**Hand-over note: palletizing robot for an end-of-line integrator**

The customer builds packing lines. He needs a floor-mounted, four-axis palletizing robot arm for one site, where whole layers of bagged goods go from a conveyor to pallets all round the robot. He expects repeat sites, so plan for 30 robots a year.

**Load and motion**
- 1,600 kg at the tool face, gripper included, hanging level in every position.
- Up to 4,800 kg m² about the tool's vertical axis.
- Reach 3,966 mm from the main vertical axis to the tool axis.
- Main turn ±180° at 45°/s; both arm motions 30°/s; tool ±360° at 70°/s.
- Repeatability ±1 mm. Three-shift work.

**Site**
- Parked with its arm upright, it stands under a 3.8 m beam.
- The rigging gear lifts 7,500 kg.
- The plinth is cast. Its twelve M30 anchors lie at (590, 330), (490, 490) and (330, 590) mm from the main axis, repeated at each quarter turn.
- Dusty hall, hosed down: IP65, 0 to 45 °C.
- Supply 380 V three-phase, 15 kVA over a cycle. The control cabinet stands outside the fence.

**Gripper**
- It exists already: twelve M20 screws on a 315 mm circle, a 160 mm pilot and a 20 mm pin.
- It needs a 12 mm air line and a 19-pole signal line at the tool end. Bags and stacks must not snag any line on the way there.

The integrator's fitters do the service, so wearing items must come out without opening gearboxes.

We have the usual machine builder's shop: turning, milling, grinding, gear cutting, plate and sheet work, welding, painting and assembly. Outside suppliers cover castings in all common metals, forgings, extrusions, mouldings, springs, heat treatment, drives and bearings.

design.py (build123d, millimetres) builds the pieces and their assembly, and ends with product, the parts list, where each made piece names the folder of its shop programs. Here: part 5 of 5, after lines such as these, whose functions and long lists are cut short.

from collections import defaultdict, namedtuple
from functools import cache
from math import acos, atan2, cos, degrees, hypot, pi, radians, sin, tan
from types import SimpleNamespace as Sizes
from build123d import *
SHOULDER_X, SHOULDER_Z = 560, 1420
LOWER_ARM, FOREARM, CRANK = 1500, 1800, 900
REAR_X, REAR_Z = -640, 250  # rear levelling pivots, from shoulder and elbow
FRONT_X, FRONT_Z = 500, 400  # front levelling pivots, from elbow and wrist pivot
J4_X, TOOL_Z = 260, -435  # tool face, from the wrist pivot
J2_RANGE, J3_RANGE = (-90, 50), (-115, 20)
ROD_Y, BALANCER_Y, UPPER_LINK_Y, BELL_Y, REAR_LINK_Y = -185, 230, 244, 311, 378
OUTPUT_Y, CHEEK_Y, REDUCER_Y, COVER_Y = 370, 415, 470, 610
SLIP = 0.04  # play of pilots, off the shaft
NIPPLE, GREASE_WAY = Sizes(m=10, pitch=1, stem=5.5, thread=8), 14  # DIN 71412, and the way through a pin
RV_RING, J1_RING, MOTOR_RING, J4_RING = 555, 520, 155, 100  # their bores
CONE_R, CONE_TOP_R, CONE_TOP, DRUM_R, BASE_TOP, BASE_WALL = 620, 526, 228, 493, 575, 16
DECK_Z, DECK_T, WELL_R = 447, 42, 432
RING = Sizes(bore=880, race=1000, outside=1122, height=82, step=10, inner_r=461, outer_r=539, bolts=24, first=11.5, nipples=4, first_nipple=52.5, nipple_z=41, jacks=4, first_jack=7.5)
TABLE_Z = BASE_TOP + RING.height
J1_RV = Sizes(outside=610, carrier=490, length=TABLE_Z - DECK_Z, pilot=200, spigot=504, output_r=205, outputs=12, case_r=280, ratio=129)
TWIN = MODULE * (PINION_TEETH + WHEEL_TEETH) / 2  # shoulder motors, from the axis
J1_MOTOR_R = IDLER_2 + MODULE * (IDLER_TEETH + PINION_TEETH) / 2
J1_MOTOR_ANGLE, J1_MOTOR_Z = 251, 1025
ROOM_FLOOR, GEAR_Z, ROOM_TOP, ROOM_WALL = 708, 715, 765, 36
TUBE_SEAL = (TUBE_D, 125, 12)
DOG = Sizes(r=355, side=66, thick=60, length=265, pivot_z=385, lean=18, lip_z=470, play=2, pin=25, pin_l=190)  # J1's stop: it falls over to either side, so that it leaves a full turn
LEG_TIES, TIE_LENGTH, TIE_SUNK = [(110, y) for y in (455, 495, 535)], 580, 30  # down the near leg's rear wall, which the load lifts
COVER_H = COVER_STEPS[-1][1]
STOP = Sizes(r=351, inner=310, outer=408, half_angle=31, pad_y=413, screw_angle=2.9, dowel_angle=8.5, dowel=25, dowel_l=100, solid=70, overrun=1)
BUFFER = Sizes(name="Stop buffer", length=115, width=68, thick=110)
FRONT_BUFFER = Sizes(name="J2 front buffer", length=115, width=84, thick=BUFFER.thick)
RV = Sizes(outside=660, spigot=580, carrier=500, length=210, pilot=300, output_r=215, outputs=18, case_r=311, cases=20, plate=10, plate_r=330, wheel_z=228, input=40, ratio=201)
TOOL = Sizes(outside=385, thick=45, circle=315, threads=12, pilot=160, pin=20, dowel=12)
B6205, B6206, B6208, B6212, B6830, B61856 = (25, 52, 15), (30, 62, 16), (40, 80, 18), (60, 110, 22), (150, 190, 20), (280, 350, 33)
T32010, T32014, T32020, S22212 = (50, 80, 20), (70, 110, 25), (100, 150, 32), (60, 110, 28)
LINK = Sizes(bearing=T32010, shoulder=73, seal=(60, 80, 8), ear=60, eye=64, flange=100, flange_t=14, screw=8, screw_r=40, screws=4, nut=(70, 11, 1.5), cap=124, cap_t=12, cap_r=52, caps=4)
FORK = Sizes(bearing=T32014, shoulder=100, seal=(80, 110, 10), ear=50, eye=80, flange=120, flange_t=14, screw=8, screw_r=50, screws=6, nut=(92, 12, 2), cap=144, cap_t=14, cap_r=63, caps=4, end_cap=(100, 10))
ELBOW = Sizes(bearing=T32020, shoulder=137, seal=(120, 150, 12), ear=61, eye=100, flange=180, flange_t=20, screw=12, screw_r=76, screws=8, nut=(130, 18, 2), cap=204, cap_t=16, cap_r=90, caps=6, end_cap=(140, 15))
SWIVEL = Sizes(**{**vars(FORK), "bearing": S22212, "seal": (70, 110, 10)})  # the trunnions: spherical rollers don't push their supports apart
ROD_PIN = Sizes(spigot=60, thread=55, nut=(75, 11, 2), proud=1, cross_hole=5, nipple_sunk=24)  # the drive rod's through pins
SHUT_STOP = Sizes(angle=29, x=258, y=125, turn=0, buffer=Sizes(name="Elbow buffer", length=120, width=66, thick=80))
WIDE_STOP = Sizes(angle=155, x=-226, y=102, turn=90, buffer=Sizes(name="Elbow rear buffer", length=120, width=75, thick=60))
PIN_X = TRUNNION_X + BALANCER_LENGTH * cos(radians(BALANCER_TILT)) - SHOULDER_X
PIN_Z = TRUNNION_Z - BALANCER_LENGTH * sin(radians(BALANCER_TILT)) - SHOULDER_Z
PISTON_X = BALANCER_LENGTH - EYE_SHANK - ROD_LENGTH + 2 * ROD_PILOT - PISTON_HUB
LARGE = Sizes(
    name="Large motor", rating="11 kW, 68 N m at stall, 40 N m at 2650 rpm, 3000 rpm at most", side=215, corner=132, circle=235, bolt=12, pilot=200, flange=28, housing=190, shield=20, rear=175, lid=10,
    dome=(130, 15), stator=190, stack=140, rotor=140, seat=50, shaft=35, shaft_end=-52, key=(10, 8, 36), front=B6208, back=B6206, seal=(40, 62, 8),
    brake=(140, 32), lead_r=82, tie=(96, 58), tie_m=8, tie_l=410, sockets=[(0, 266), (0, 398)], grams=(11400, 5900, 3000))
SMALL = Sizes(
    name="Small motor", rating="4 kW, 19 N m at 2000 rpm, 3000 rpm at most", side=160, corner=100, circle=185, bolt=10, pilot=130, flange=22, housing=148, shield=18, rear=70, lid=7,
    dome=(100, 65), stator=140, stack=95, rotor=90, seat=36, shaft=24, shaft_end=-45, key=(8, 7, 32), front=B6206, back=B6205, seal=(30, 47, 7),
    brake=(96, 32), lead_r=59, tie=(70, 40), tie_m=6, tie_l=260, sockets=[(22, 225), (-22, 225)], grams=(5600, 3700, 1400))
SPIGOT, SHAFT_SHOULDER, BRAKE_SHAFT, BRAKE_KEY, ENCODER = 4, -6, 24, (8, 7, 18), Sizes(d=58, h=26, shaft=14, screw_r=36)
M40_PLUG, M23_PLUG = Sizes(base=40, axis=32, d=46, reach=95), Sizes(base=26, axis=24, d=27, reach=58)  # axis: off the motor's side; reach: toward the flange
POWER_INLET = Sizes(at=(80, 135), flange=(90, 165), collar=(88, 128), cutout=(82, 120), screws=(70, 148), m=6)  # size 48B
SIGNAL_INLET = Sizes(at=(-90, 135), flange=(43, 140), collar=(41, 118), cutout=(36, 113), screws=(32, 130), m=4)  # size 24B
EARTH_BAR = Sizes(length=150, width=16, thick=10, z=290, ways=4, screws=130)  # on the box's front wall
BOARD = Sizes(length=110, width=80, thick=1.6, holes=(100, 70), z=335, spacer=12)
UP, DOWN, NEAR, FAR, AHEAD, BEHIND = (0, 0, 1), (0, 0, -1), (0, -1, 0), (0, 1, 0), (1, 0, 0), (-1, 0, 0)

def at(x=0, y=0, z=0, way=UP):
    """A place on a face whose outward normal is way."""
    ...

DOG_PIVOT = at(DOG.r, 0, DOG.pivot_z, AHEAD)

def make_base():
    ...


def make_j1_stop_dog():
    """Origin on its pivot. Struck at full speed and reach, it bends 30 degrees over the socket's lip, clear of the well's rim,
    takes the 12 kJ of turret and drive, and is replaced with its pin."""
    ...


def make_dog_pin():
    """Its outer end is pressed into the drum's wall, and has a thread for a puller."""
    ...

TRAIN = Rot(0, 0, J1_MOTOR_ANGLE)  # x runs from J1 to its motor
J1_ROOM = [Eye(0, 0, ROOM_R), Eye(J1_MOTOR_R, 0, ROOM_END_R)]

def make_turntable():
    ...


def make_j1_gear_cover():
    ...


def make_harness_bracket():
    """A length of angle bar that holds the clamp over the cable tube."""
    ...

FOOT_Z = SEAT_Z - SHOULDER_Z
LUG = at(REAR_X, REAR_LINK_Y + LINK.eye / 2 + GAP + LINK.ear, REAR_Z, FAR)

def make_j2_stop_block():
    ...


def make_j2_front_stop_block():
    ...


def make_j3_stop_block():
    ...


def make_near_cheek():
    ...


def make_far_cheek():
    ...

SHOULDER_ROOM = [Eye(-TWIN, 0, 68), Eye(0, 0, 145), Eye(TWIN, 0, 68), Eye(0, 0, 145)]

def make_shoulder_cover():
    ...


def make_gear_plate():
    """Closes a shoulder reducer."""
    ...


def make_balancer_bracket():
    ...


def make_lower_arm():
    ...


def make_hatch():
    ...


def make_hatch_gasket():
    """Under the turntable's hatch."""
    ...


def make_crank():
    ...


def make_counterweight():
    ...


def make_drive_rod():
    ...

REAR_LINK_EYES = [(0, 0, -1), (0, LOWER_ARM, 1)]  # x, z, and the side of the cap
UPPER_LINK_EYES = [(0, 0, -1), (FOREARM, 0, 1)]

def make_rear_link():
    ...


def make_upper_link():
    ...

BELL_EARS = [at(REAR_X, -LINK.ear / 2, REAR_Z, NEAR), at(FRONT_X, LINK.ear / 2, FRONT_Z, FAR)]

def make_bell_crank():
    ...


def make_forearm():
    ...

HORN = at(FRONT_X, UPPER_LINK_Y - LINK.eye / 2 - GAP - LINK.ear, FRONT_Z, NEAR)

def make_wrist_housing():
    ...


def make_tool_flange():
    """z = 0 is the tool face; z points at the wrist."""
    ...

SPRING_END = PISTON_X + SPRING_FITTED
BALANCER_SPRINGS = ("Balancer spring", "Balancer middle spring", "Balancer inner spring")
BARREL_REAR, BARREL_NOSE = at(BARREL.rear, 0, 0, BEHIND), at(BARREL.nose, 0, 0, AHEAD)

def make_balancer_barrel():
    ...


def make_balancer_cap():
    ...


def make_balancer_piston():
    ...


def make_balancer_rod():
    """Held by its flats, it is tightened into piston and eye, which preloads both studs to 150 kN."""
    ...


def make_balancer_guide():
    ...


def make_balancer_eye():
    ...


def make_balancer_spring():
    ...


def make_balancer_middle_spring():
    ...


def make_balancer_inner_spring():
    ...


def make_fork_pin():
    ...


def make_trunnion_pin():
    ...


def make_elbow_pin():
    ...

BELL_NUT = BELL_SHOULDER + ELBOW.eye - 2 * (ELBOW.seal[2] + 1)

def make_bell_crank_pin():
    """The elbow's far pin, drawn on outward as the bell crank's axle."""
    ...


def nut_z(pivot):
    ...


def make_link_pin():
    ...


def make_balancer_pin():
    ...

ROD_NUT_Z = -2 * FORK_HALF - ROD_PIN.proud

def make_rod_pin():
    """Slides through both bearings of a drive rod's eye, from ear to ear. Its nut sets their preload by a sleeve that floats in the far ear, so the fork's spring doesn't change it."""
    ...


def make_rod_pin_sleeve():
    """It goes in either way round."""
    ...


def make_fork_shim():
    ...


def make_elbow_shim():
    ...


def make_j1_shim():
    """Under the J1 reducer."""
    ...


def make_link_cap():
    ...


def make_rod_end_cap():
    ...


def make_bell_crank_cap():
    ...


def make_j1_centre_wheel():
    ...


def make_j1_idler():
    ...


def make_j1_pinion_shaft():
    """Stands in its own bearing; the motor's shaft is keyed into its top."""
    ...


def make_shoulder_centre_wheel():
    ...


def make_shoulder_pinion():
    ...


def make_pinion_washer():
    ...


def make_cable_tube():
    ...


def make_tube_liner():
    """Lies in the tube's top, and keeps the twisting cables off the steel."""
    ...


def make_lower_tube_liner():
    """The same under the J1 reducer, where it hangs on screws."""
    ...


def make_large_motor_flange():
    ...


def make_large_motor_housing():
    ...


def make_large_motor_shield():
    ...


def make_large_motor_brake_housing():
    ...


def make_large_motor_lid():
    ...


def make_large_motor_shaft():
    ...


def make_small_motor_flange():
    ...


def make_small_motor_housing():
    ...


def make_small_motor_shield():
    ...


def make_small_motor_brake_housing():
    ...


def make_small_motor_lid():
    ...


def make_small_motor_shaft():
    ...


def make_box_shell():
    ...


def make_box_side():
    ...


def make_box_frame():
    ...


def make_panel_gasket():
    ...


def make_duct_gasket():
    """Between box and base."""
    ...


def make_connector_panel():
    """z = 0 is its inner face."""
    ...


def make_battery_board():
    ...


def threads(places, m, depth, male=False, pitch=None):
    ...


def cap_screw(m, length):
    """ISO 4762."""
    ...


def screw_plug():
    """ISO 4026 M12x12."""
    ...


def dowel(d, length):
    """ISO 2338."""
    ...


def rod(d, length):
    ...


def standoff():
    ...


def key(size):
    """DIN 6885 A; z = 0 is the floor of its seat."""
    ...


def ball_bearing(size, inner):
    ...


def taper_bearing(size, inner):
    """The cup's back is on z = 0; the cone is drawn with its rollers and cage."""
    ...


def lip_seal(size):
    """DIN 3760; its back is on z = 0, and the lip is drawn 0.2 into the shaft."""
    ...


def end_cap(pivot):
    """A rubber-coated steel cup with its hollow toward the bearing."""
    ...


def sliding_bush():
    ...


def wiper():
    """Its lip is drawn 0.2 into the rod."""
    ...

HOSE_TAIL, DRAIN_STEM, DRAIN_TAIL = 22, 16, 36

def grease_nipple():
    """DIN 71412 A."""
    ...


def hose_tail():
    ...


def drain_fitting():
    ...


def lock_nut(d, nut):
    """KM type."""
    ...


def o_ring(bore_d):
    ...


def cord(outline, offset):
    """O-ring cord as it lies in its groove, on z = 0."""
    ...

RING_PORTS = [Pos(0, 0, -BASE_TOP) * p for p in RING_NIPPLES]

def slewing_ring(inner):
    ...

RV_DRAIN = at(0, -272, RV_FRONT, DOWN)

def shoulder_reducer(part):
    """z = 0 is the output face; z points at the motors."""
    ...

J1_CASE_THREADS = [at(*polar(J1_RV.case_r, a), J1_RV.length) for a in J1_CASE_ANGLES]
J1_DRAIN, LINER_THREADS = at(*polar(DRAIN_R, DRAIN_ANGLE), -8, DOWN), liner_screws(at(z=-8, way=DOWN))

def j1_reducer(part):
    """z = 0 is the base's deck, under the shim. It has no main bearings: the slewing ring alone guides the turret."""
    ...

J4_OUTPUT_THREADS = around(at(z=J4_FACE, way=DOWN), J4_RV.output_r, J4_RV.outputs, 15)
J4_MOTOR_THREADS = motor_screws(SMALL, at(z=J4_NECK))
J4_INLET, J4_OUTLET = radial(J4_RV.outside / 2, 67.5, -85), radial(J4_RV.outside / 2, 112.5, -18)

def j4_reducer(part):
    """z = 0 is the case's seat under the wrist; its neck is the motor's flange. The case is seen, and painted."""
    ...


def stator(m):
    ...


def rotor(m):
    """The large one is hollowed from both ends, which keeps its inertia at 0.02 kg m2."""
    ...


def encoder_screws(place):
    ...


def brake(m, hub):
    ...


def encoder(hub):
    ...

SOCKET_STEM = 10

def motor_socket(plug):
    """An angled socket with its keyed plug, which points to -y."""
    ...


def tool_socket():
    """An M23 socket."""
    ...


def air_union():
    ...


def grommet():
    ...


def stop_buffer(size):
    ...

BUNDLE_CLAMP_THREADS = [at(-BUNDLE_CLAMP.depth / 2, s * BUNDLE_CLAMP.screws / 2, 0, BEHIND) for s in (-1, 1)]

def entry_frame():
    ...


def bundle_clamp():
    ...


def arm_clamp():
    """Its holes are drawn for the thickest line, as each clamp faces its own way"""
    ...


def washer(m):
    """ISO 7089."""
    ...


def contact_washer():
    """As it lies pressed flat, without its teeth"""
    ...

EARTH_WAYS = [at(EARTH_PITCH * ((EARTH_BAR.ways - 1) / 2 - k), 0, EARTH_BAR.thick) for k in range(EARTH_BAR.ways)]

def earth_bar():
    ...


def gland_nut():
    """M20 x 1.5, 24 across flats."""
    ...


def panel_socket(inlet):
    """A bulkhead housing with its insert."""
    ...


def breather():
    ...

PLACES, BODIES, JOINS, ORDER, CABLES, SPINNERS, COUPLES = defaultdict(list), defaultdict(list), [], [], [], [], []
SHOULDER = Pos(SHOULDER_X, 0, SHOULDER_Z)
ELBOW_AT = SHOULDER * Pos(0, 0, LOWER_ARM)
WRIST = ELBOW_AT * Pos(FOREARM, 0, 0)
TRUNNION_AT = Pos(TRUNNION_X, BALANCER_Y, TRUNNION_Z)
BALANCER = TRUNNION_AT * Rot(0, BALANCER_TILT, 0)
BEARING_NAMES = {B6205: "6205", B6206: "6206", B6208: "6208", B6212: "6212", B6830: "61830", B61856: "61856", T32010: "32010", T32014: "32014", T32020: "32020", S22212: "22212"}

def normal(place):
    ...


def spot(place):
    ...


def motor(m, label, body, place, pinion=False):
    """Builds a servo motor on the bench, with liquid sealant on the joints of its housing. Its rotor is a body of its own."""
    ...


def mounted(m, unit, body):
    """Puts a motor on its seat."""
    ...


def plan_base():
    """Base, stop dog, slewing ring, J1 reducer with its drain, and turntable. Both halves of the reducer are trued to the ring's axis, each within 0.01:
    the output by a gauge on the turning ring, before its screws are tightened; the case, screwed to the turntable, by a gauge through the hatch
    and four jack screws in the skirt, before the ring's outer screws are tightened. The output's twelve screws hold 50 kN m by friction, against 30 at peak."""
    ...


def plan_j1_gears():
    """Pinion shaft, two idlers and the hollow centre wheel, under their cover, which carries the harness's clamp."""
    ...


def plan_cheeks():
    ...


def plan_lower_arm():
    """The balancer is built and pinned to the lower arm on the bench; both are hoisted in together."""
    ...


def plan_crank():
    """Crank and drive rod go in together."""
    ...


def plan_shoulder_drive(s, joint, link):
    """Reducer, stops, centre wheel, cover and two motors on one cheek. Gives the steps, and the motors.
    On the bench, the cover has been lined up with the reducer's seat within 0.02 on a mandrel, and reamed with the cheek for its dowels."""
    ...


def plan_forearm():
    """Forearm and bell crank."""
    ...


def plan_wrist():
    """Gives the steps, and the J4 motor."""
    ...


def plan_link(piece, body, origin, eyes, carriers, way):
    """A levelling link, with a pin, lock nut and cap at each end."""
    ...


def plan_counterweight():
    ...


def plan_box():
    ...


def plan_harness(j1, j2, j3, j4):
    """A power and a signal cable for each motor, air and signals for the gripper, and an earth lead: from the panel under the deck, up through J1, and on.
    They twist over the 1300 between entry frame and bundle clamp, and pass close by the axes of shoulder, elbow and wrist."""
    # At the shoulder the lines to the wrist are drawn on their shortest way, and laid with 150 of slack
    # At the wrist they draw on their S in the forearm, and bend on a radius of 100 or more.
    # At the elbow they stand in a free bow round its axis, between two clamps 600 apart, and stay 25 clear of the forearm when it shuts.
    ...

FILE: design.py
def plan():
    """Fills the lists above. Gives the motors of the four axes."""
    bell = ELBOW_AT * Pos(0, BELL_Y, 0)
    steps = plan_base() + plan_j1_gears() + plan_cheeks() + plan_lower_arm()
    j2_steps, j2 = plan_shoulder_drive(1, "J2", "lower arm")
    crank_steps = plan_crank()
    j3_steps, j3 = plan_shoulder_drive(-1, "J3", "crank")
    forearm_steps = plan_forearm()
    wrist_steps, j4 = plan_wrist()
    j1 = motor(LARGE, "J1", "turret", TRAIN * at(J1_MOTOR_R, 0, J1_MOTOR_Z))
    steps += j2_steps + crank_steps + j3_steps + forearm_steps + wrist_steps
    steps += plan_link("Rear link", "rear link", SHOULDER * Pos(REAR_X, REAR_LINK_Y, REAR_Z), REAR_LINK_EYES, [("turret", SHOULDER * LUG), ("bell crank", bell * BELL_EARS[0])], [-0.707, 0, 0.707])
    steps += plan_link("Upper link", "upper link", ELBOW_AT * Pos(FRONT_X, UPPER_LINK_Y, FRONT_Z), UPPER_LINK_EYES, [("bell crank", bell * BELL_EARS[1]), ("wrist", WRIST * HORN)], [0, 0, 1])
    steps += plan_counterweight() + mounted(LARGE, j1, "turret") + plan_box()
    ORDER.extend(steps)
    plan_harness(j1, j2, j3, j4)
    return j1, j2[0], j3[0], j4


def copies(name, piece):
    return [place * piece for place in PLACES[name]]


if __name__ == "__main__":
    J1_MOTOR, J2_MOTOR, J3_MOTOR, J4_MOTOR = plan()
    assembly = Compound(children=[
        *copies("Base", make_base()),  # Base
        *copies("J1 stop dog", make_j1_stop_dog()),  # J1 stop dog
        *copies("Dog pin", make_dog_pin()),  # Dog pin
        *copies("J1 shim", make_j1_shim()),  # J1 shim
        *copies("Cable tube", make_cable_tube()),  # Cable tube
        *copies("Tube liner", make_tube_liner()),  # Tube liner
        *copies("Lower tube liner", make_lower_tube_liner()),  # Lower tube liner
        *copies("Turntable", make_turntable()),  # Turntable
        *copies("J1 centre wheel", make_j1_centre_wheel()),  # J1 centre wheel
        *copies("J1 idler", make_j1_idler()),  # J1 idler
        *copies("J1 pinion shaft", make_j1_pinion_shaft()),  # J1 pinion shaft
        *copies("J1 gear cover", make_j1_gear_cover()),  # J1 gear cover
        *copies("Harness bracket", make_harness_bracket()),  # Harness bracket
        *copies("Near cheek", make_near_cheek()),  # Near cheek
        *copies("Far cheek", make_far_cheek()),  # Far cheek
        *copies("Balancer bracket", make_balancer_bracket()),  # Balancer bracket
        *copies("Balancer barrel", make_balancer_barrel()),  # Balancer barrel
        *copies("Balancer eye", make_balancer_eye()),  # Balancer eye
        *copies("Balancer rod", make_balancer_rod()),  # Balancer rod
        *copies("Balancer piston", make_balancer_piston()),  # Balancer piston
        *copies("Balancer guide", make_balancer_guide()),  # Balancer guide
        *copies("Balancer spring", make_balancer_spring()),  # Balancer spring
        *copies("Balancer middle spring", make_balancer_middle_spring()),  # Balancer middle spring
        *copies("Balancer inner spring", make_balancer_inner_spring()),  # Balancer inner spring
        *copies("Balancer cap", make_balancer_cap()),  # Balancer cap
        *copies("Lower arm", make_lower_arm()),  # Lower arm
        *copies("Balancer pin", make_balancer_pin()),  # Balancer pin
        *copies("Rod end cap", make_rod_end_cap()),  # Rod end cap
        *copies("Hatch", make_hatch()),  # Hatch
        *copies("Hatch gasket", make_hatch_gasket()),  # Hatch gasket
        *copies("Fork shim", make_fork_shim()),  # Fork shim
        *copies("Fork pin", make_fork_pin()),  # Fork pin
        *copies("Rod pin", make_rod_pin()),  # Rod pin
        *copies("Rod pin sleeve", make_rod_pin_sleeve()),  # Rod pin sleeve
        *copies("Trunnion pin", make_trunnion_pin()),  # Trunnion pin
        *copies("Shoulder centre wheel", make_shoulder_centre_wheel()),  # Shoulder centre wheel
        *copies("Gear plate", make_gear_plate()),  # Gear plate
        *copies("J2 stop block", make_j2_stop_block()),  # J2 stop block
        *copies("J2 front stop block", make_j2_front_stop_block()),  # J2 front stop block
        *copies("J3 stop block", make_j3_stop_block()),  # J3 stop block
        *copies("Shoulder cover", make_shoulder_cover()),  # Shoulder cover
        *copies("Large motor shaft", make_large_motor_shaft()),  # Large motor shaft
        *copies("Large motor flange", make_large_motor_flange()),  # Large motor flange
        *copies("Large motor housing", make_large_motor_housing()),  # Large motor housing
        *copies("Large motor shield", make_large_motor_shield()),  # Large motor shield
        *copies("Large motor brake housing", make_large_motor_brake_housing()),  # Large motor brake housing
        *copies("Large motor lid", make_large_motor_lid()),  # Large motor lid
        *copies("Shoulder pinion", make_shoulder_pinion()),  # Shoulder pinion
        *copies("Pinion washer", make_pinion_washer()),  # Pinion washer
        *copies("Drive rod", make_drive_rod()),  # Drive rod
        *copies("Crank", make_crank()),  # Crank
        *copies("Forearm", make_forearm()),  # Forearm
        *copies("Bell crank", make_bell_crank()),  # Bell crank
        *copies("Elbow shim", make_elbow_shim()),  # Elbow shim
        *copies("Elbow pin", make_elbow_pin()),  # Elbow pin
        *copies("Bell crank pin", make_bell_crank_pin()),  # Bell crank pin
        *copies("Bell crank cap", make_bell_crank_cap()),  # Bell crank cap
        *copies("Small motor shaft", make_small_motor_shaft()),  # Small motor shaft
        *copies("Small motor flange", make_small_motor_flange()),  # Small motor flange
        *copies("Small motor housing", make_small_motor_housing()),  # Small motor housing
        *copies("Small motor shield", make_small_motor_shield()),  # Small motor shield
        *copies("Small motor brake housing", make_small_motor_brake_housing()),  # Small motor brake housing
        *copies("Small motor lid", make_small_motor_lid()),  # Small motor lid
        *copies("Wrist housing", make_wrist_housing()),  # Wrist housing
        *copies("Tool flange", make_tool_flange()),  # Tool flange
        *copies("Rear link", make_rear_link()),  # Rear link
        *copies("Link pin", make_link_pin()),  # Link pin
        *copies("Link cap", make_link_cap()),  # Link cap
        *copies("Upper link", make_upper_link()),  # Upper link
        *copies("Counterweight", make_counterweight()),  # Counterweight
        *copies("Box shell", make_box_shell()),  # Box shell
        *copies("Box side", make_box_side()),  # Box side
        *copies("Box frame", make_box_frame()),  # Box frame
        *copies("Connector panel", make_connector_panel()),  # Connector panel
        *copies("Battery board", make_battery_board()),  # Battery board
        *copies("Duct gasket", make_duct_gasket()),  # Duct gasket
        *copies("Panel gasket", make_panel_gasket()),  # Panel gasket
        *copies("J1 reducer output", j1_reducer("output")),  # J1 reducer output
        *copies("J1 reducer input", j1_reducer("input")),  # J1 reducer input
        *copies("J1 reducer case", j1_reducer("case")),  # J1 reducer case
        *copies("Slewing ring inner", slewing_ring(True)),  # Slewing ring inner
        *copies("Slewing ring outer", slewing_ring(False)),  # Slewing ring outer
        *copies("J1 cover cord", cord(J1_ROOM, 8)),  # J1 cover cord
        *copies("Stud M24x80, thread lock", rod(24, 80)),  # Stud M24x80, thread lock
        *copies("Lock nut KM14", lock_nut(FORK.bearing[0], FORK.nut)),  # Lock nut KM14
        *copies("Shoulder reducer output", shoulder_reducer("output")),  # Shoulder reducer output
        *copies("Shoulder reducer input", shoulder_reducer("input")),  # Shoulder reducer input
        *copies("Shoulder reducer case", shoulder_reducer("case")),  # Shoulder reducer case
        *copies("Stop buffer", stop_buffer(BUFFER)),  # Stop buffer
        *copies("J2 front buffer", stop_buffer(FRONT_BUFFER)),  # J2 front buffer
        *copies("Stop dowel", dowel(STOP.dowel, STOP.dowel_l)),  # Stop dowel
        *copies("Elbow buffer", stop_buffer(SHUT_STOP.buffer)),  # Elbow buffer
        *copies("Elbow rear buffer", stop_buffer(WIDE_STOP.buffer)),  # Elbow rear buffer
        *copies("Balancer bush", sliding_bush()),  # Balancer bush
        *copies("Rod wiper", wiper()),  # Rod wiper
        *copies("Grease nipple", grease_nipple()),  # Grease nipple
        *copies("Hose tail", hose_tail()),  # Hose tail
        *copies("Drain fitting", drain_fitting()),  # Drain fitting
        *copies("End cap 100x10", end_cap(FORK)),  # End cap 100x10
        *copies("End cap 140x15", end_cap(ELBOW)),  # End cap 140x15
        *copies("Shoulder cover cord", cord(SHOULDER_ROOM, 10)),  # Shoulder cover cord
        *copies("Grommet", grommet()),  # Grommet
        *copies("Large motor rotor", rotor(LARGE)),  # Large motor rotor
        *copies("Large motor stator", stator(LARGE)),  # Large motor stator
        *copies("Encoder hub", encoder(True)),  # Encoder hub
        *copies("Large motor brake", brake(LARGE, False)),  # Large motor brake
        *copies("Large motor brake disc", brake(LARGE, True)),  # Large motor brake disc
        *copies("Encoder", encoder(False)),  # Encoder
        *copies("Large motor power socket", motor_socket(M40_PLUG)),  # Large motor power socket
        *copies("Small motor power socket", motor_socket(M23_PLUG)),  # Small motor power socket

        *copies("Signal socket", motor_socket(M23_PLUG)),  # Signal socket
        *copies("Lock nut KM20", lock_nut(ELBOW.bearing[0], ELBOW.nut)),  # Lock nut KM20
        *copies("J4 reducer output", j4_reducer("output")),  # J4 reducer output
        *copies("J4 reducer input", j4_reducer("input")),  # J4 reducer input
        *copies("Small motor rotor", rotor(SMALL)),  # Small motor rotor
        *copies("Small motor stator", stator(SMALL)),  # Small motor stator
        *copies("Small motor brake", brake(SMALL, False)),  # Small motor brake
        *copies("Small motor brake disc", brake(SMALL, True)),  # Small motor brake disc
        *copies("J4 reducer case", j4_reducer("case")),  # J4 reducer case
        *copies("Lock nut KM10", lock_nut(LINK.bearing[0], LINK.nut)),  # Lock nut KM10
        *copies("Lock nut KM11", lock_nut(ROD_PIN.thread, ROD_PIN.nut)),  # Lock nut KM11
        *copies("Standoff", standoff()),  # Standoff
        *copies("Power inlet", panel_socket(POWER_INLET)),  # Power inlet
        *copies("Signal inlet", panel_socket(SIGNAL_INLET)),  # Signal inlet
        *copies("Tool socket", tool_socket()),  # Tool socket
        *copies("Air union", air_union()),  # Air union
        *copies("Cable entry frame", entry_frame()),  # Cable entry frame
        *copies("Bundle clamp", bundle_clamp()),  # Bundle clamp
        *copies("Arm cable clamp", arm_clamp()),  # Arm cable clamp
        *copies("Washer M6", washer(6)),  # Washer M6
        *copies("Earth screw", cap_screw(6, 10)),  # Earth screw
        *copies("Contact washer", contact_washer()),  # Contact washer
        *copies("Earth bar", earth_bar()),  # Earth bar
        *copies("Washer M8", washer(8)),  # Washer M8
        *copies("Breather", breather()),  # Breather
        *copies("Gland nut", gland_nut()),  # Gland nut
        *copies("Bearing 6205 inner", ball_bearing(B6205, True)),  # Bearing 6205 inner
        *copies("Bearing 6205 outer", ball_bearing(B6205, False)),  # Bearing 6205 outer
        *copies("Bearing 6206 inner", ball_bearing(B6206, True)),  # Bearing 6206 inner
        *copies("Bearing 6206 outer", ball_bearing(B6206, False)),  # Bearing 6206 outer
        *copies("Bearing 6208 inner", ball_bearing(B6208, True)),  # Bearing 6208 inner
        *copies("Bearing 6208 outer", ball_bearing(B6208, False)),  # Bearing 6208 outer
        *copies("Bearing 6212 inner", ball_bearing(B6212, True)),  # Bearing 6212 inner
        *copies("Bearing 6212 outer", ball_bearing(B6212, False)),  # Bearing 6212 outer
        *copies("Bearing 22212 inner", ball_bearing(S22212, True)),  # Bearing 22212 inner
        *copies("Bearing 22212 outer", ball_bearing(S22212, False)),  # Bearing 22212 outer
        *copies("Bearing 32010 inner", taper_bearing(T32010, True)),  # Bearing 32010 inner
        *copies("Bearing 32010 outer", taper_bearing(T32010, False)),  # Bearing 32010 outer
        *copies("Bearing 32014 inner", taper_bearing(T32014, True)),  # Bearing 32014 inner
        *copies("Bearing 32014 outer", taper_bearing(T32014, False)),  # Bearing 32014 outer
        *copies("Bearing 32020 inner", taper_bearing(T32020, True)),  # Bearing 32020 inner
        *copies("Bearing 32020 outer", taper_bearing(T32020, False)),  # Bearing 32020 outer
        *copies("Bearing 61830 inner", ball_bearing(B6830, True)),  # Bearing 61830 inner
        *copies("Bearing 61830 outer", ball_bearing(B6830, False)),  # Bearing 61830 outer
        *copies("Bearing 61856 inner", ball_bearing(B61856, True)),  # Bearing 61856 inner
        *copies("Bearing 61856 outer", ball_bearing(B61856, False)),  # Bearing 61856 outer
        *copies("O-ring 100x5", o_ring(J4_RING)),  # O-ring 100x5
        *copies("O-ring 155x5", o_ring(MOTOR_RING)),  # O-ring 155x5
        *copies("O-ring 520x5", o_ring(J1_RING)),  # O-ring 520x5
        *copies("O-ring 555x5", o_ring(RV_RING)),  # O-ring 555x5
        *copies("Seal 30x47", lip_seal(SMALL.seal)),  # Seal 30x47
        *copies("Seal 40x62", lip_seal(LARGE.seal)),  # Seal 40x62
        *copies("Seal 60x80", lip_seal(LINK.seal)),  # Seal 60x80
        *copies("Seal 70x110", lip_seal(SWIVEL.seal)),  # Seal 70x110
        *copies("Seal 80x110", lip_seal(FORK.seal)),  # Seal 80x110
        *copies("Seal 100x125", lip_seal(TUBE_SEAL)),  # Seal 100x125
        *copies("Seal 120x150", lip_seal(ELBOW.seal)),  # Seal 120x150
        *copies("Dowel 10x24", dowel(10, 24)),  # Dowel 10x24
        *copies("Dowel 12x28", dowel(12, 28)),  # Dowel 12x28
        *copies("Dowel 20x40", dowel(20, 40)),  # Dowel 20x40
        *copies("Key 8x7x18", key(BRAKE_KEY)),  # Key 8x7x18
        *copies("Key 8x7x32", key(SMALL.key)),  # Key 8x7x32
        *copies("Key 10x8x36", key(LARGE.key)),  # Key 10x8x36
        *copies("Screw M3x8, thread lock", cap_screw(3, 8)),  # Screw M3x8, thread lock
        *copies("Screw M4x10, thread lock", cap_screw(4, 10)),  # Screw M4x10, thread lock
        *copies("Screw M6x12, thread lock", cap_screw(6, 12)),  # Screw M6x12, thread lock
        *copies("Screw M6x16, thread lock", cap_screw(6, 16)),  # Screw M6x16, thread lock
        *copies("Screw M6x25, thread lock", cap_screw(6, 25)),  # Screw M6x25, thread lock
        *copies("Screw M6x40", cap_screw(6, 40)),  # Screw M6x40
        *copies("Screw M6x260", cap_screw(6, 260)),  # Screw M6x260
        *copies("Screw M8x20, thread lock", cap_screw(8, 20)),  # Screw M8x20, thread lock
        *copies("Screw M8x410", cap_screw(8, 410)),  # Screw M8x410
        *copies("Screw M10x40", cap_screw(10, 40)),  # Screw M10x40
        *copies("Screw M12x30, thread lock", cap_screw(12, 30)),  # Screw M12x30, thread lock
        *copies("Screw M12x40", cap_screw(12, 40)),  # Screw M12x40
        *copies("Screw M12x45", cap_screw(12, 45)),  # Screw M12x45
        *copies("Screw M12x120", cap_screw(12, 120)),  # Screw M12x120
        *copies("Screw M16x50", cap_screw(16, 50)),  # Screw M16x50
        *copies("Screw M16x70", cap_screw(16, 70)),  # Screw M16x70
        *copies("Screw M16x150", cap_screw(16, 150)),  # Screw M16x150
        *copies("Screw M20x60", cap_screw(20, 60)),  # Screw M20x60
        *copies("Screw M20x80", cap_screw(20, 80)),  # Screw M20x80
        *copies("Screw M20x100", cap_screw(20, 100)),  # Screw M20x100
        *copies("Screw M20x220, sealant", cap_screw(20, 220)),  # Screw M20x220, sealant
        *copies("Screw M20x580", cap_screw(20, TIE_LENGTH)),  # Screw M20x580
        *copies("Screw plug, sealant", screw_plug()),  # Screw plug, sealant
    ])

    ORANGE, BLACK = "#ee5a22 paint", "#26282a paint"

    def made(folder, material, finish):
        return {"folder": folder, "material": material, "finish": finish}

    def bought(name, finish="steel", material="steel", **more):
        return {"bought": name, "finish": finish, "material": material, **more}

    def hinge(name, on, moves, place, **more):
        return {"name": name, "type": "hinge", "on": on, "moves": moves, "at": spot(place), "axis": NEAR, **more}

    def loop(a, b, place):
        return {"between": [a, b], "at": spot(place), "axis": NEAR}

    pieces = {
        "Base": made("base", "ductile iron", BLACK),
        "Turntable": made("turntable", "ductile iron", ORANGE),
        "J1 gear cover": made("j1_gear_cover", "ductile iron", ORANGE),
        "Near cheek": made("near_cheek", "ductile iron", ORANGE),
        "Far cheek": made("far_cheek", "ductile iron", ORANGE),
        "Shoulder cover": made("shoulder_cover", "ductile iron", ORANGE),
        "Gear plate": made("gear_plate", "structural steel S355", "blackened steel"),
        "Balancer bracket": made("balancer_bracket", "ductile iron", ORANGE),
        "Lower arm": made("lower_arm", "ductile iron", ORANGE),
        "Hatch": made("hatch", "steel DC01", ORANGE),
        "Crank": made("crank", "ductile iron", ORANGE),
        "Counterweight": made("counterweight", "cast iron", BLACK),
        "Drive rod": made("drive_rod", "ductile iron", ORANGE),
        "Rear link": made("rear_link", "ductile iron", BLACK),
        "Upper link": made("upper_link", "ductile iron", BLACK),
        "Bell crank": made("bell_crank", "ductile iron", ORANGE),
        "Forearm": made("forearm", "ductile iron", ORANGE),
        "Wrist housing": made("wrist_housing", "ductile iron", ORANGE),
        "Tool flange": made("tool_flange", "alloy steel 42CrMo4", "blackened steel"),
        "Balancer barrel": made("balancer_barrel", "ductile iron", BLACK),
        "Balancer cap": made("balancer_cap", "ductile iron", BLACK),
        "Balancer piston": made("balancer_piston", "ductile iron", BLACK),
        "Balancer rod": made("balancer_rod", "hardened shaft steel", "chrome"),
        "Balancer eye": made("balancer_eye", "ductile iron", BLACK),
        "Balancer spring": made("balancer_spring", "spring steel", BLACK),
        "Balancer guide": made("balancer_guide", "hardened shaft steel", "chrome"),
        "Fork pin": made("fork_pin", "alloy steel 42CrMo4", ORANGE),
        "Rod pin": made("rod_pin", "alloy steel 42CrMo4", ORANGE),
        "Rod pin sleeve": made("rod_pin_sleeve", "alloy steel 42CrMo4", "blackened steel"),
        "Trunnion pin": made("trunnion_pin", "alloy steel 42CrMo4", ORANGE),
        "Elbow pin": made("elbow_pin", "alloy steel 42CrMo4", ORANGE),
        "Bell crank pin": made("bell_crank_pin", "alloy steel 42CrMo4", ORANGE),
        "Link pin": made("link_pin", "alloy steel 42CrMo4", ORANGE),
        "Balancer pin": made("balancer_pin", "alloy steel 42CrMo4", ORANGE),
        "Link cap": made("link_cap", "steel C45", BLACK),
        "Rod end cap": made("rod_end_cap", "steel C45", BLACK),
        "Bell crank cap": made("bell_crank_cap", "steel C45", ORANGE),
        "J1 centre wheel": made("j1_centre_wheel", "alloy steel 42CrMo4", "steel"),
        "J1 idler": made("j1_idler", "alloy steel 42CrMo4", "steel"),
        "J1 pinion shaft": made("j1_pinion_shaft", "alloy steel 42CrMo4", "steel"),
        "Shoulder centre wheel": made("shoulder_centre_wheel", "alloy steel 42CrMo4", "steel"),
        "Shoulder pinion": made("shoulder_pinion", "alloy steel 42CrMo4", "steel"),
        "Pinion washer": made("pinion_washer", "structural steel S355", "blackened steel"),
        "Cable tube": made("cable_tube", "steel C45", "steel"),
        "Tube liner": made("tube_liner", "acetal (POM)", "white plastic"),
        "Lower tube liner": made("lower_tube_liner", "acetal (POM)", "white plastic"),
        "Harness bracket": made("harness_bracket", "mild steel S235", BLACK),
        "Box shell": made("box_shell", "steel DC01", BLACK),
        "Box side": made("box_side", "steel DC01", BLACK),
        "Box frame": made("box_frame", "mild steel S235", BLACK),
        "Panel gasket": made("panel_gasket", "rubber EPDM", "black rubber"),
        "Duct gasket": made("duct_gasket", "rubber EPDM", "black rubber"),
        "Hatch gasket": made("hatch_gasket", "rubber EPDM", "black rubber"),
        "Connector panel": made("connector_panel", "steel DC01", BLACK),
        "Battery board": made("battery_board", "FR4", "green plastic"),
        "Balancer middle spring": made("balancer_middle_spring", "spring steel", BLACK),
        "Balancer inner spring": made("balancer_inner_spring", "spring steel", BLACK),
        "J1 stop dog": made("j1_stop_dog", "structural steel S355", "blackened steel"),
        "Dog pin": made("dog_pin", "alloy steel 42CrMo4", "blackened steel"),
        "J2 stop block": made("j2_stop_block", "ductile iron", ORANGE),
        "J2 front stop block": made("j2_front_stop_block", "ductile iron", ORANGE),
        "J3 stop block": made("j3_stop_block", "ductile iron", ORANGE),
        "Fork shim": made("fork_shim", "stainless steel 304", "steel"),
        "Elbow shim": made("elbow_shim", "stainless steel 304", "steel"),
        "J1 shim": made("j1_shim", "stainless steel 304", "steel"),
        "Large motor flange": made("large_motor_flange", "aluminium A356", BLACK),
        "Large motor housing": made("large_motor_housing", "aluminium 6063-T6", BLACK),
        "Large motor shield": made("large_motor_shield", "aluminium A356", BLACK),
        "Large motor brake housing": made("large_motor_brake_housing", "aluminium 6063-T6", BLACK),
        "Large motor lid": made("large_motor_lid", "aluminium A356", BLACK),
        "Large motor shaft": made("large_motor_shaft", "alloy steel 42CrMo4", "steel"),
        "Small motor flange": made("small_motor_flange", "aluminium A356", BLACK),
        "Small motor housing": made("small_motor_housing", "aluminium 6063-T6", BLACK),
        "Small motor shield": made("small_motor_shield", "aluminium A356", BLACK),
        "Small motor brake housing": made("small_motor_brake_housing", "aluminium 6063-T6", BLACK),
        "Small motor lid": made("small_motor_lid", "aluminium A356", BLACK),
        "Small motor shaft": made("small_motor_shaft", "alloy steel 42CrMo4", "steel"),
    }
    for name, pivot in (("Link pin", LINK), ("Balancer pin", FORK)):
        pieces[name]["threads"] = threads([at(z=nut_z(pivot) + 3)], pivot.bearing[0], pivot.nut[1] + 5, True, pivot.nut[2])
    pieces["Rod pin"]["threads"] = threads([at(z=ROD_NUT_Z + 3)], ROD_PIN.thread, ROD_PIN.nut[1] + 5, True, ROD_PIN.nut[2])
    pieces["Bell crank pin"]["threads"] = threads([at(z=BELL_NUT - 3, way=DOWN)], ELBOW.bearing[0], ELBOW.nut[1] + 5, True, ELBOW.nut[2])

    SHOULDER_RV = "RV cycloidal reducer, ratio 201, 28000 N m rated, 70000 N m peak, with main bearings and lip seal"
    J1_REDUCER = "hollow RV cycloidal reducer, component type without main bearings, ratio 129, 12000 N m rated, 30000 N m peak, with lip seal"
    J4_REDUCER = "RV cycloidal reducer with motor flange, ratio 219, 4400 N m rated, 11000 N m peak, with main bearings and double-lip seal"
    SLEWING_RING = "crossed roller slewing ring bearing 880x1122x82, sealed, with 24 holes in each ring and four grease ports"
    ENCODER_NAME = "multi-turn absolute encoder with clamping hub 14, 23 bit, 5 V, 3.6 V backup"
    SOCKET_THREAD, NIPPLE_THREAD = threads([at()], 20, SOCKET_STEM, True, 1.5), threads([at()], NIPPLE.m, NIPPLE.stem, True, NIPPLE.pitch)

    def grease_threads(*places):
        return threads(places, NIPPLE.m, NIPPLE.m + 2, pitch=NIPPLE.pitch)

    pieces |= {
        "Shoulder reducer case": bought(SHOULDER_RV, grams=150000, threads=threads([RV_DRAIN], 12, 14)),
        "Shoulder reducer output": bought(SHOULDER_RV, grams=225000),
        "Shoulder reducer input": bought(SHOULDER_RV, grams=2000),
        "J1 reducer case": bought(J1_REDUCER, grams=115000, threads=threads(J1_CASE_THREADS, 16, 36)),
        "J1 reducer output": bought(J1_REDUCER, grams=205000, threads=grease_threads(J1_DRAIN) + threads(LINER_THREADS, 6, 14)),
        "J1 reducer input": bought(J1_REDUCER, grams=7000),
        "J4 reducer case": bought(J4_REDUCER, ORANGE, grams=48000, threads=threads(J4_MOTOR_THREADS, SMALL.bolt, 24) + grease_threads(J4_INLET) + threads([J4_OUTLET], 12, 14)),
        "J4 reducer output": bought(J4_REDUCER, grams=45000, threads=threads(J4_OUTPUT_THREADS, 16, 28)),
        "J4 reducer input": bought(J4_REDUCER, grams=1700),
        "Slewing ring inner": bought(SLEWING_RING, grams=95000),
        "Slewing ring outer": bought(SLEWING_RING, grams=110000, threads=grease_threads(*RING_PORTS)),
        "Encoder": bought(ENCODER_NAME, "black plastic", "aluminium", grams=130),
        "Encoder hub": bought(ENCODER_NAME, grams=40),
        "Large motor power socket": bought("M40 angled power connector with keyed plug, 630 V 70 A, 4 + 2 poles", "black paint", "zinc", grams=480, threads=SOCKET_THREAD),
        "Small motor power socket": bought("M23 angled power connector with keyed plug, 630 V 30 A, 4 + 2 poles", "black paint", "zinc", grams=140, threads=SOCKET_THREAD),
        "Signal socket": bought("M23 angled signal connector with keyed plug, 12 poles", "black paint", "zinc", grams=120, threads=SOCKET_THREAD),
        "Power inlet": bought("heavy-duty connector 48B, bulkhead housing with nine modules of two contacts, 1000 V 70 A, and earth", "grey paint", "aluminium", grams=1100),
        "Signal inlet": bought("heavy-duty connector 24B, bulkhead housing with an insert of 108 crimp contacts, 250 V 10 A", "grey paint", "aluminium", grams=380),
        "Tool socket": bought("M23 panel socket, 19 poles, 63 V 8 A, IP67", "nickel", "brass", grams=60, threads=SOCKET_THREAD),
        "Air union": bought("push-in bulkhead union for 12 mm air hose, M20x1.5", "nickel", "brass", grams=50, threads=SOCKET_THREAD),
        "Cable entry frame": bought("split cable entry frame for a 112 x 65 cut-out, 15 slit grommets with strain relief, IP65", "black plastic", "PA6", grams=220),
        "Bundle clamp": bought("split cable clamp with rubber insert, for a bundle of 76", "black plastic", "PP", grams=650, threads=threads(BUNDLE_CLAMP_THREADS, 8, 18)),
        "Arm cable clamp": bought("stacked cable clamp with rubber inserts, for five lines to 14", "black plastic", "PA6", grams=140),
        "Grease nipple": bought("grease nipple DIN 71412 A M10x1", "zinc steel", threads=NIPPLE_THREAD),
        "Hose tail": bought("hose tail M10x1 for 6 mm bore", "brass", "brass", threads=NIPPLE_THREAD),
        "Drain fitting": bought("bulkhead drain fitting M20x1.5 with hose tail and screw cap", "brass", "brass", threads=threads([at()], 20, DRAIN_STEM, True, 1.5)),
        "Balancer bush": bought("self-lubricating bronze bush with graphite plugs, 60x70x80", "bronze", "phosphor bronze"),
        "Rod wiper": bought("metal-cased rod wiper 60x70x7", "black rubber", "rubber NBR"),
        "Breather": bought("breather M20x1.5, IP67", "black plastic", "PA6", grams=90, threads=SOCKET_THREAD),
        "Grommet": bought("split two-hole cable grommet 56", "black rubber", "rubber NBR"),
        "Gland nut": bought("lock nut M20x1.5 for cable glands", "nickel", "brass", threads=threads([at(z=4)], 20, 4, False, 1.5)),
        "Stop dowel": bought(f"hardened dowel pin ISO 8735 {STOP.dowel}x{STOP.dowel_l}"),
        "J1 cover cord": bought("O-ring cord 5, NBR, spliced", "black rubber", "rubber NBR"),
        "Shoulder cover cord": bought("O-ring cord 5, NBR, spliced, short", "black rubber", "rubber NBR"),
        "Stud M24x80, thread lock": bought("threaded stud DIN 976 M24x80, class 10.9", threads=threads([at(z=80)], 24, 80, True)),
        "Screw plug, sealant": {"bought": "ISO4026 M12x12"},
        "Earth screw": {"bought": "ISO4762 M6x10"},
        "Contact washer": bought("serrated contact washer NF E 25-511 M6, narrow", "zinc steel"),
        "Earth bar": bought("brass earth bar with four M6 ways, 16 x 10", "brass", "brass", threads=threads(EARTH_WAYS, 6, EARTH_BAR.thick)),
        f"Screw M20x{TIE_LENGTH}": bought(f"socket head tie screw M20x{TIE_LENGTH}, class 10.9", "blackened steel", threads=threads([at(z=65 - TIE_LENGTH)], 20, 65, True)),
        "Standoff": {"bought": f"STANDOFF M3x{BOARD.spacer}"},
    }
    for size, colour in ((BUFFER, "black"), (FRONT_BUFFER, "black"), (SHUT_STOP.buffer, "orange"), (WIDE_STOP.buffer, "orange")):
        pieces[size.name] = bought(f"polyurethane rubber buffer block {size.length} x {size.width} x {size.thick}, 95 Shore A, with two steel inserts", f"{colour} rubber", "TPU")
    for d, (_, width, pitch) in (*((pivot.bearing[0], pivot.nut) for pivot in (LINK, FORK, ELBOW)), (ROD_PIN.thread, ROD_PIN.nut)):
        pieces[f"Lock nut KM{d // 5}"] = bought(f"self-locking shaft nut KM{d // 5} M{d}x{pitch}", threads=threads([at(z=width)], d, width, False, pitch))
    for m, holding in ((LARGE, 70), (SMALL, 24)):
        frameless, holder = f"frameless AC servo motor 380 V {m.rating}, with thermistor", f"spring-applied holding brake 24 V {holding} N m"
        pieces[f"{m.name} stator"] = bought(frameless, "copper", grams=m.grams[0])
        pieces[f"{m.name} rotor"] = bought(frameless, grams=m.grams[1])
        pieces[f"{m.name} brake"] = bought(holder, "blackened steel", grams=m.grams[2], threads=threads(encoder_screws(at(z=m.brake[1])), 3, 9))
        pieces[f"{m.name} brake disc"] = bought(holder, grams=300)
        pieces[f"Screw M{m.tie_m}x{m.tie_l}"] = bought(f"socket head tie screw M{m.tie_m}x{m.tie_l}, class 10.9", "blackened steel", threads=threads([at(z=40 - m.tie_l)], m.tie_m, 40, True))
    for size, number in BEARING_NAMES.items():
        # 6212 and 61830 run in the gears' grease. The gears' bearings are tight on their shafts only. The loose 61856 takes up what the two shoulder reducers are out of line.
        ball = f"{'open' if size in (B6212, B6830) else 'sealed'} deep groove ball bearing, clearance {'C4' if size == B61856 else 'C3'},"
        kind = {"2": "spherical roller bearing", "3": "tapered roller bearing", "6": ball}[number[0]]
        pieces |= {f"Bearing {number} {ring}": bought("{} {}, {}x{}x{}".format(kind, number, *size)) for ring in ("inner", "outer")}
    for size in (ELBOW.end_cap, FORK.end_cap):
        pieces["End cap {}x{}".format(*size)] = bought("sealing end cap {}x{}, rubber on steel".format(*size), "black rubber", "rubber NBR")
    for size in (TUBE_SEAL, FORK.seal, SWIVEL.seal, LINK.seal, ELBOW.seal, LARGE.seal, SMALL.seal):
        pieces[f"Seal {size[0]}x{size[1]}"] = bought("radial shaft seal DIN 3760 {}x{}x{}".format(*size), "black rubber", "rubber NBR")
    for name in PLACES:
        kind, _, size = name.partition(",")[0].partition(" ")
        standard = {"Screw": {"bought": f"ISO4762 {size}", "finish": "blackened steel"}, "Dowel": {"bought": f"ISO2338 {size}"}, "O-ring": {"bought": f"ORING {size}"},
                    "Washer": {"bought": f"ISO7089 {size}"}, "Key": bought(f"parallel key DIN 6885 A {size}")}
        if name not in pieces:
            pieces[name] = standard[kind]

    def close_fits(*features):
        return {"features": [{"at": point, "size": size} for size, point in features]}

    def in_line(face, register, ground):
        """A ground seat, placed from a seating face and its register."""
        return {"general": "ISO 2768-mK", "datums": [face, register], "features": [{"at": ground, "size": "H7", "position": 0.05}]}

    def cheek_fits(s):
        return in_line([300 - SHOULDER_X, s * 331, FOOT_Z], [RV.spigot / 2 + 8, s * REDUCER_Y, 0], [RV.spigot / 2, s * (REDUCER_Y - 20), 0])

    tolerances = {
        "Base": {"general": "ISO 2768-mK", "datums": [[RING.bore / 2 + 5, 0, BASE_TOP]], "features": [{"at": [J1_RV.pilot / 2 + 30, 0, DECK_Z], "place": 0.05}]},
        "Turntable": in_line([RING.race / 2 + 10, 0, TABLE_Z], [J1_RV.spigot / 2, 0, TABLE_Z + 3], [B6830[1] / 2, 0, ROOM_FLOOR - 20]),
        "Near cheek": cheek_fits(-1),
        "Far cheek": cheek_fits(1),
        "Gear plate": {"datums": [[RV.plate_r / 2, 0, 0]], "features": [{"at": [RV.plate_r / 2, 0, RV.plate], "place": 0.05}]},
        "Shoulder cover": close_fits(*[("H7", [x, LARGE.pilot / 2, COVER_H - 3]) for x in (-TWIN, TWIN)]),
        "J1 gear cover": close_fits(("H7", [J1_MOTOR_R, LARGE.pilot / 2, J1_MOTOR_Z - 3])),
        "Large motor flange": close_fits(("h7", [(LARGE.pilot - SLIP) / 2, 0, -2])),
        # Dowel holes are reamed to size through both pieces, after these have been lined up and screwed together.
        "together": [["Crank", "Counterweight"], *[["Far cheek", name] for name in ("J2 stop block", "J2 front stop block", "Shoulder cover")],
                     *[["Near cheek", name] for name in ("J3 stop block", "Shoulder cover")], *[["Turntable", name] for name in ("J1 gear cover", "Near cheek", "Far cheek", "Balancer bracket")]]}

    TOOL_POINT = WRIST * at(J4_X, 0, TOOL_Z)
    CRANK_PIN, BALANCER_PIN = SHOULDER * Pos(-CRANK, ROD_Y, 0), SHOULDER * Pos(PIN_X, BALANCER_Y, PIN_Z)
    LUG_PIN, FRONT_PIN = SHOULDER * Pos(REAR_X, REAR_LINK_Y, REAR_Z), ELBOW_AT * Pos(FRONT_X, UPPER_LINK_Y, FRONT_Z)

    product = {
        "name": "Four-axis palletizing robot arm, 1600 kg",
        "yearly": 30,
        "pieces": pieces,
        "bodies": dict(BODIES),
        # Dowels, keys, seals and self-clinching standoffs are drawn at their nominal size, and bring their interference with them
        "joins": JOINS,
        "tolerances": tolerances,
        # J2 and J3 are positive backward and upward. Each runs its range with the other part-way, as the parallelograms must not fold flat.
        # The controller also keeps the elbow's inside angle between 30 and 145 degrees, which gives the reach of 3966, and buffers stop it just beyond; the two ranges alone allow more
        "joints": [
            {"name": "J1", "type": "hinge", "on": "base", "moves": "turret", "at": [0, 0, BASE_TOP + RING.height / 2], "axis": UP, "range": [-180, 180]},
            hinge("J2", "turret", "lower arm", SHOULDER, range=list(J2_RANGE), after={"J3": -20}),
            hinge("J3", "turret", "crank", SHOULDER, range=list(J3_RANGE), after={"J2": -47}),
            hinge("elbow", "lower arm", "forearm", ELBOW_AT),
            hinge("rod pivot", "crank", "rod", CRANK_PIN),
            hinge("rear link pivot", "turret", "rear link", LUG_PIN),
            hinge("bell crank pivot", "lower arm", "bell crank", ELBOW_AT * Pos(0, BELL_Y, 0)),
            hinge("upper link pivot", "bell crank", "upper link", FRONT_PIN),
            hinge("wrist pivot", "forearm", "wrist", WRIST),
            {"name": "J4", "type": "hinge", "on": "wrist", "moves": "flange", "at": spot(TOOL_POINT), "axis": UP, "range": [-360, 360]},
            hinge("trunnion", "turret", "barrel", TRUNNION_AT),
            {"name": "balancer stroke", "type": "slide", "on": "barrel", "moves": "piston", "at": spot(BALANCER * BARREL_NOSE), "axis": normal(BALANCER * BARREL_NOSE), "range": [-25, 250]},
            {"name": "dog's lean", "type": "hinge", "on": "base", "moves": "J1 stop dog", "at": spot(DOG_PIVOT), "axis": AHEAD, "range": [-2 * DOG.lean, 0]},
            *SPINNERS],
        "followers": [{"joint": "dog's lean", "between": ["J1 stop dog-1", "Turntable-1"], "pushed": True}],
        "loops": [loop("rod", "forearm", CRANK_PIN * Pos(0, 0, LOWER_ARM)), loop("rear link", "bell crank", LUG_PIN * Pos(0, 0, LOWER_ARM)),
                  loop("upper link", "wrist", FRONT_PIN * Pos(FOREARM, 0, 0)), loop("piston", "lower arm", BALANCER_PIN)],
        "couples": COUPLES,
        "springs": [{"copy": f"{name}-1", "from": ["barrel", spot(BALANCER * Pos(SPRING_END, 0, 0))], "to": ["piston", spot(BALANCER * Pos(PISTON_X, 0, 0))]}
                    for name in BALANCER_SPRINGS],
        # J1: 45 N m x 340 x 0.8 while it speeds up, and 11 kN m at full speed. J4: 19 N m x 219 x 0.8.
        # J2 and J3: at full speed, two motors of 40 N m x 530 x 0.8 give 34 kN m, so the reducer sets the rating.
        # Holding 26.2 kN m at J3 takes 62 N m. The pair shares them; one motor alone, with its air gap of 140 x 140, holds them at 14.4 kPa.
        # J2 and J3 have two motors each, of which "by" names the first
        "drives": [
            {"joint": "J1", "by": J1_MOTOR.by, "rated": 12000, "peak": 30000, "speed": 45, "brake": True},
            {"joint": "J2", "by": J2_MOTOR.by, "rated": 28000, "peak": 70000, "speed": 30, "brake": True},
            {"joint": "J3", "by": J3_MOTOR.by, "rated": 28000, "peak": 70000, "speed": 30, "brake": True},
            {"joint": "J4", "by": J4_MOTOR.by, "rated": 3300, "peak": 8550, "speed": 70, "brake": True}],
        "tools": [{"on": "Tool flange-1", "at": spot(TOOL_POINT), "payload_kg": 1600}],
        # Supply: 3 x 380 V, 15 kVA over a cycle, to a separate cabinet with the six amplifiers, the 24 V supply and the two-channel stop circuit, which removes torque and sets all brakes.
        # Motor rails: up to 400 V from each amplifier, by three 70 A contacts of the power inlet and a cable of 4 x 4 mm2 to each motor. The cabinet holds the fuses.
        #   The windings give 2 N m/A and 320 V at 2650 rpm: 20 A at full speed, 34 A at stall and 56 A peak (J4: 9 A and 26 A).
        # Brake rail: 24 V, 1.3 A a brake, from the cabinet's brake outputs, by the signal inlet and a pair in each power cable; its leg inside the box is not drawn
        # Encoder rail: 5 V, 0.2 A an encoder, from each amplifier, by the signal inlet and a shielded cable that also carries data and the thermistor. With brakes and shields, 54 contacts.
        # Backup rail: 3.6 V, under 1 mA and 36 mA at most in a short, from the battery board to the signal inlet, and by a pair in each signal cable to the encoders.
        # Gripper: 24 V, 4 A and twelve signals from the cabinet, and air of 8 bar, from the panel to the wrist's far wall.
        # Earth: from the power inlet to a bar on the box's wall; from there to panel, base and turret, on to lower arm and forearm, and in each power cable to the motor.
        # The cables of the shoulder motors are parted at sockets on the cheeks, so the harness that twists in J1 is changed with the gearboxes shut.
        "cables": CABLES,
        # Dowels are pressed in on the bench, once the pieces that they locate have been lined up, reamed together and taken apart again.
        # Piston and cap go onto the balancer's springs under a press; three screws through the cap then set its length while the eye is pinned
        # The cheeks are lined up on a mandrel through both reducer bores. The shoulder motors' leads are laid before their covers go on.
        # The harness is drawn in with its plugs on, before clamps and entry frame are closed.
        "order": ORDER,
        "show": [
            {"move": {"J2": -50, "J3": -50}, "seconds": 2.7},
            {"move": {"J1": 60, "J2": 20, "J3": -10, "J4": 150}, "seconds": 3.8},
            {"move": {"J1": 0, "J2": 0, "J3": 0, "J4": 0}, "seconds": 3.5}],
        "stands": False,
        "mounted": ["Base-1"],
        "spec": {"grams": 6710000, "size": [None, None, 3386], "volts": 380, "watts": 15000, "ip": 65, "celsius": [0, 45],
                 "mates": [["Tool flange-1", f"PCD {TOOL.circle}"]]},
    }
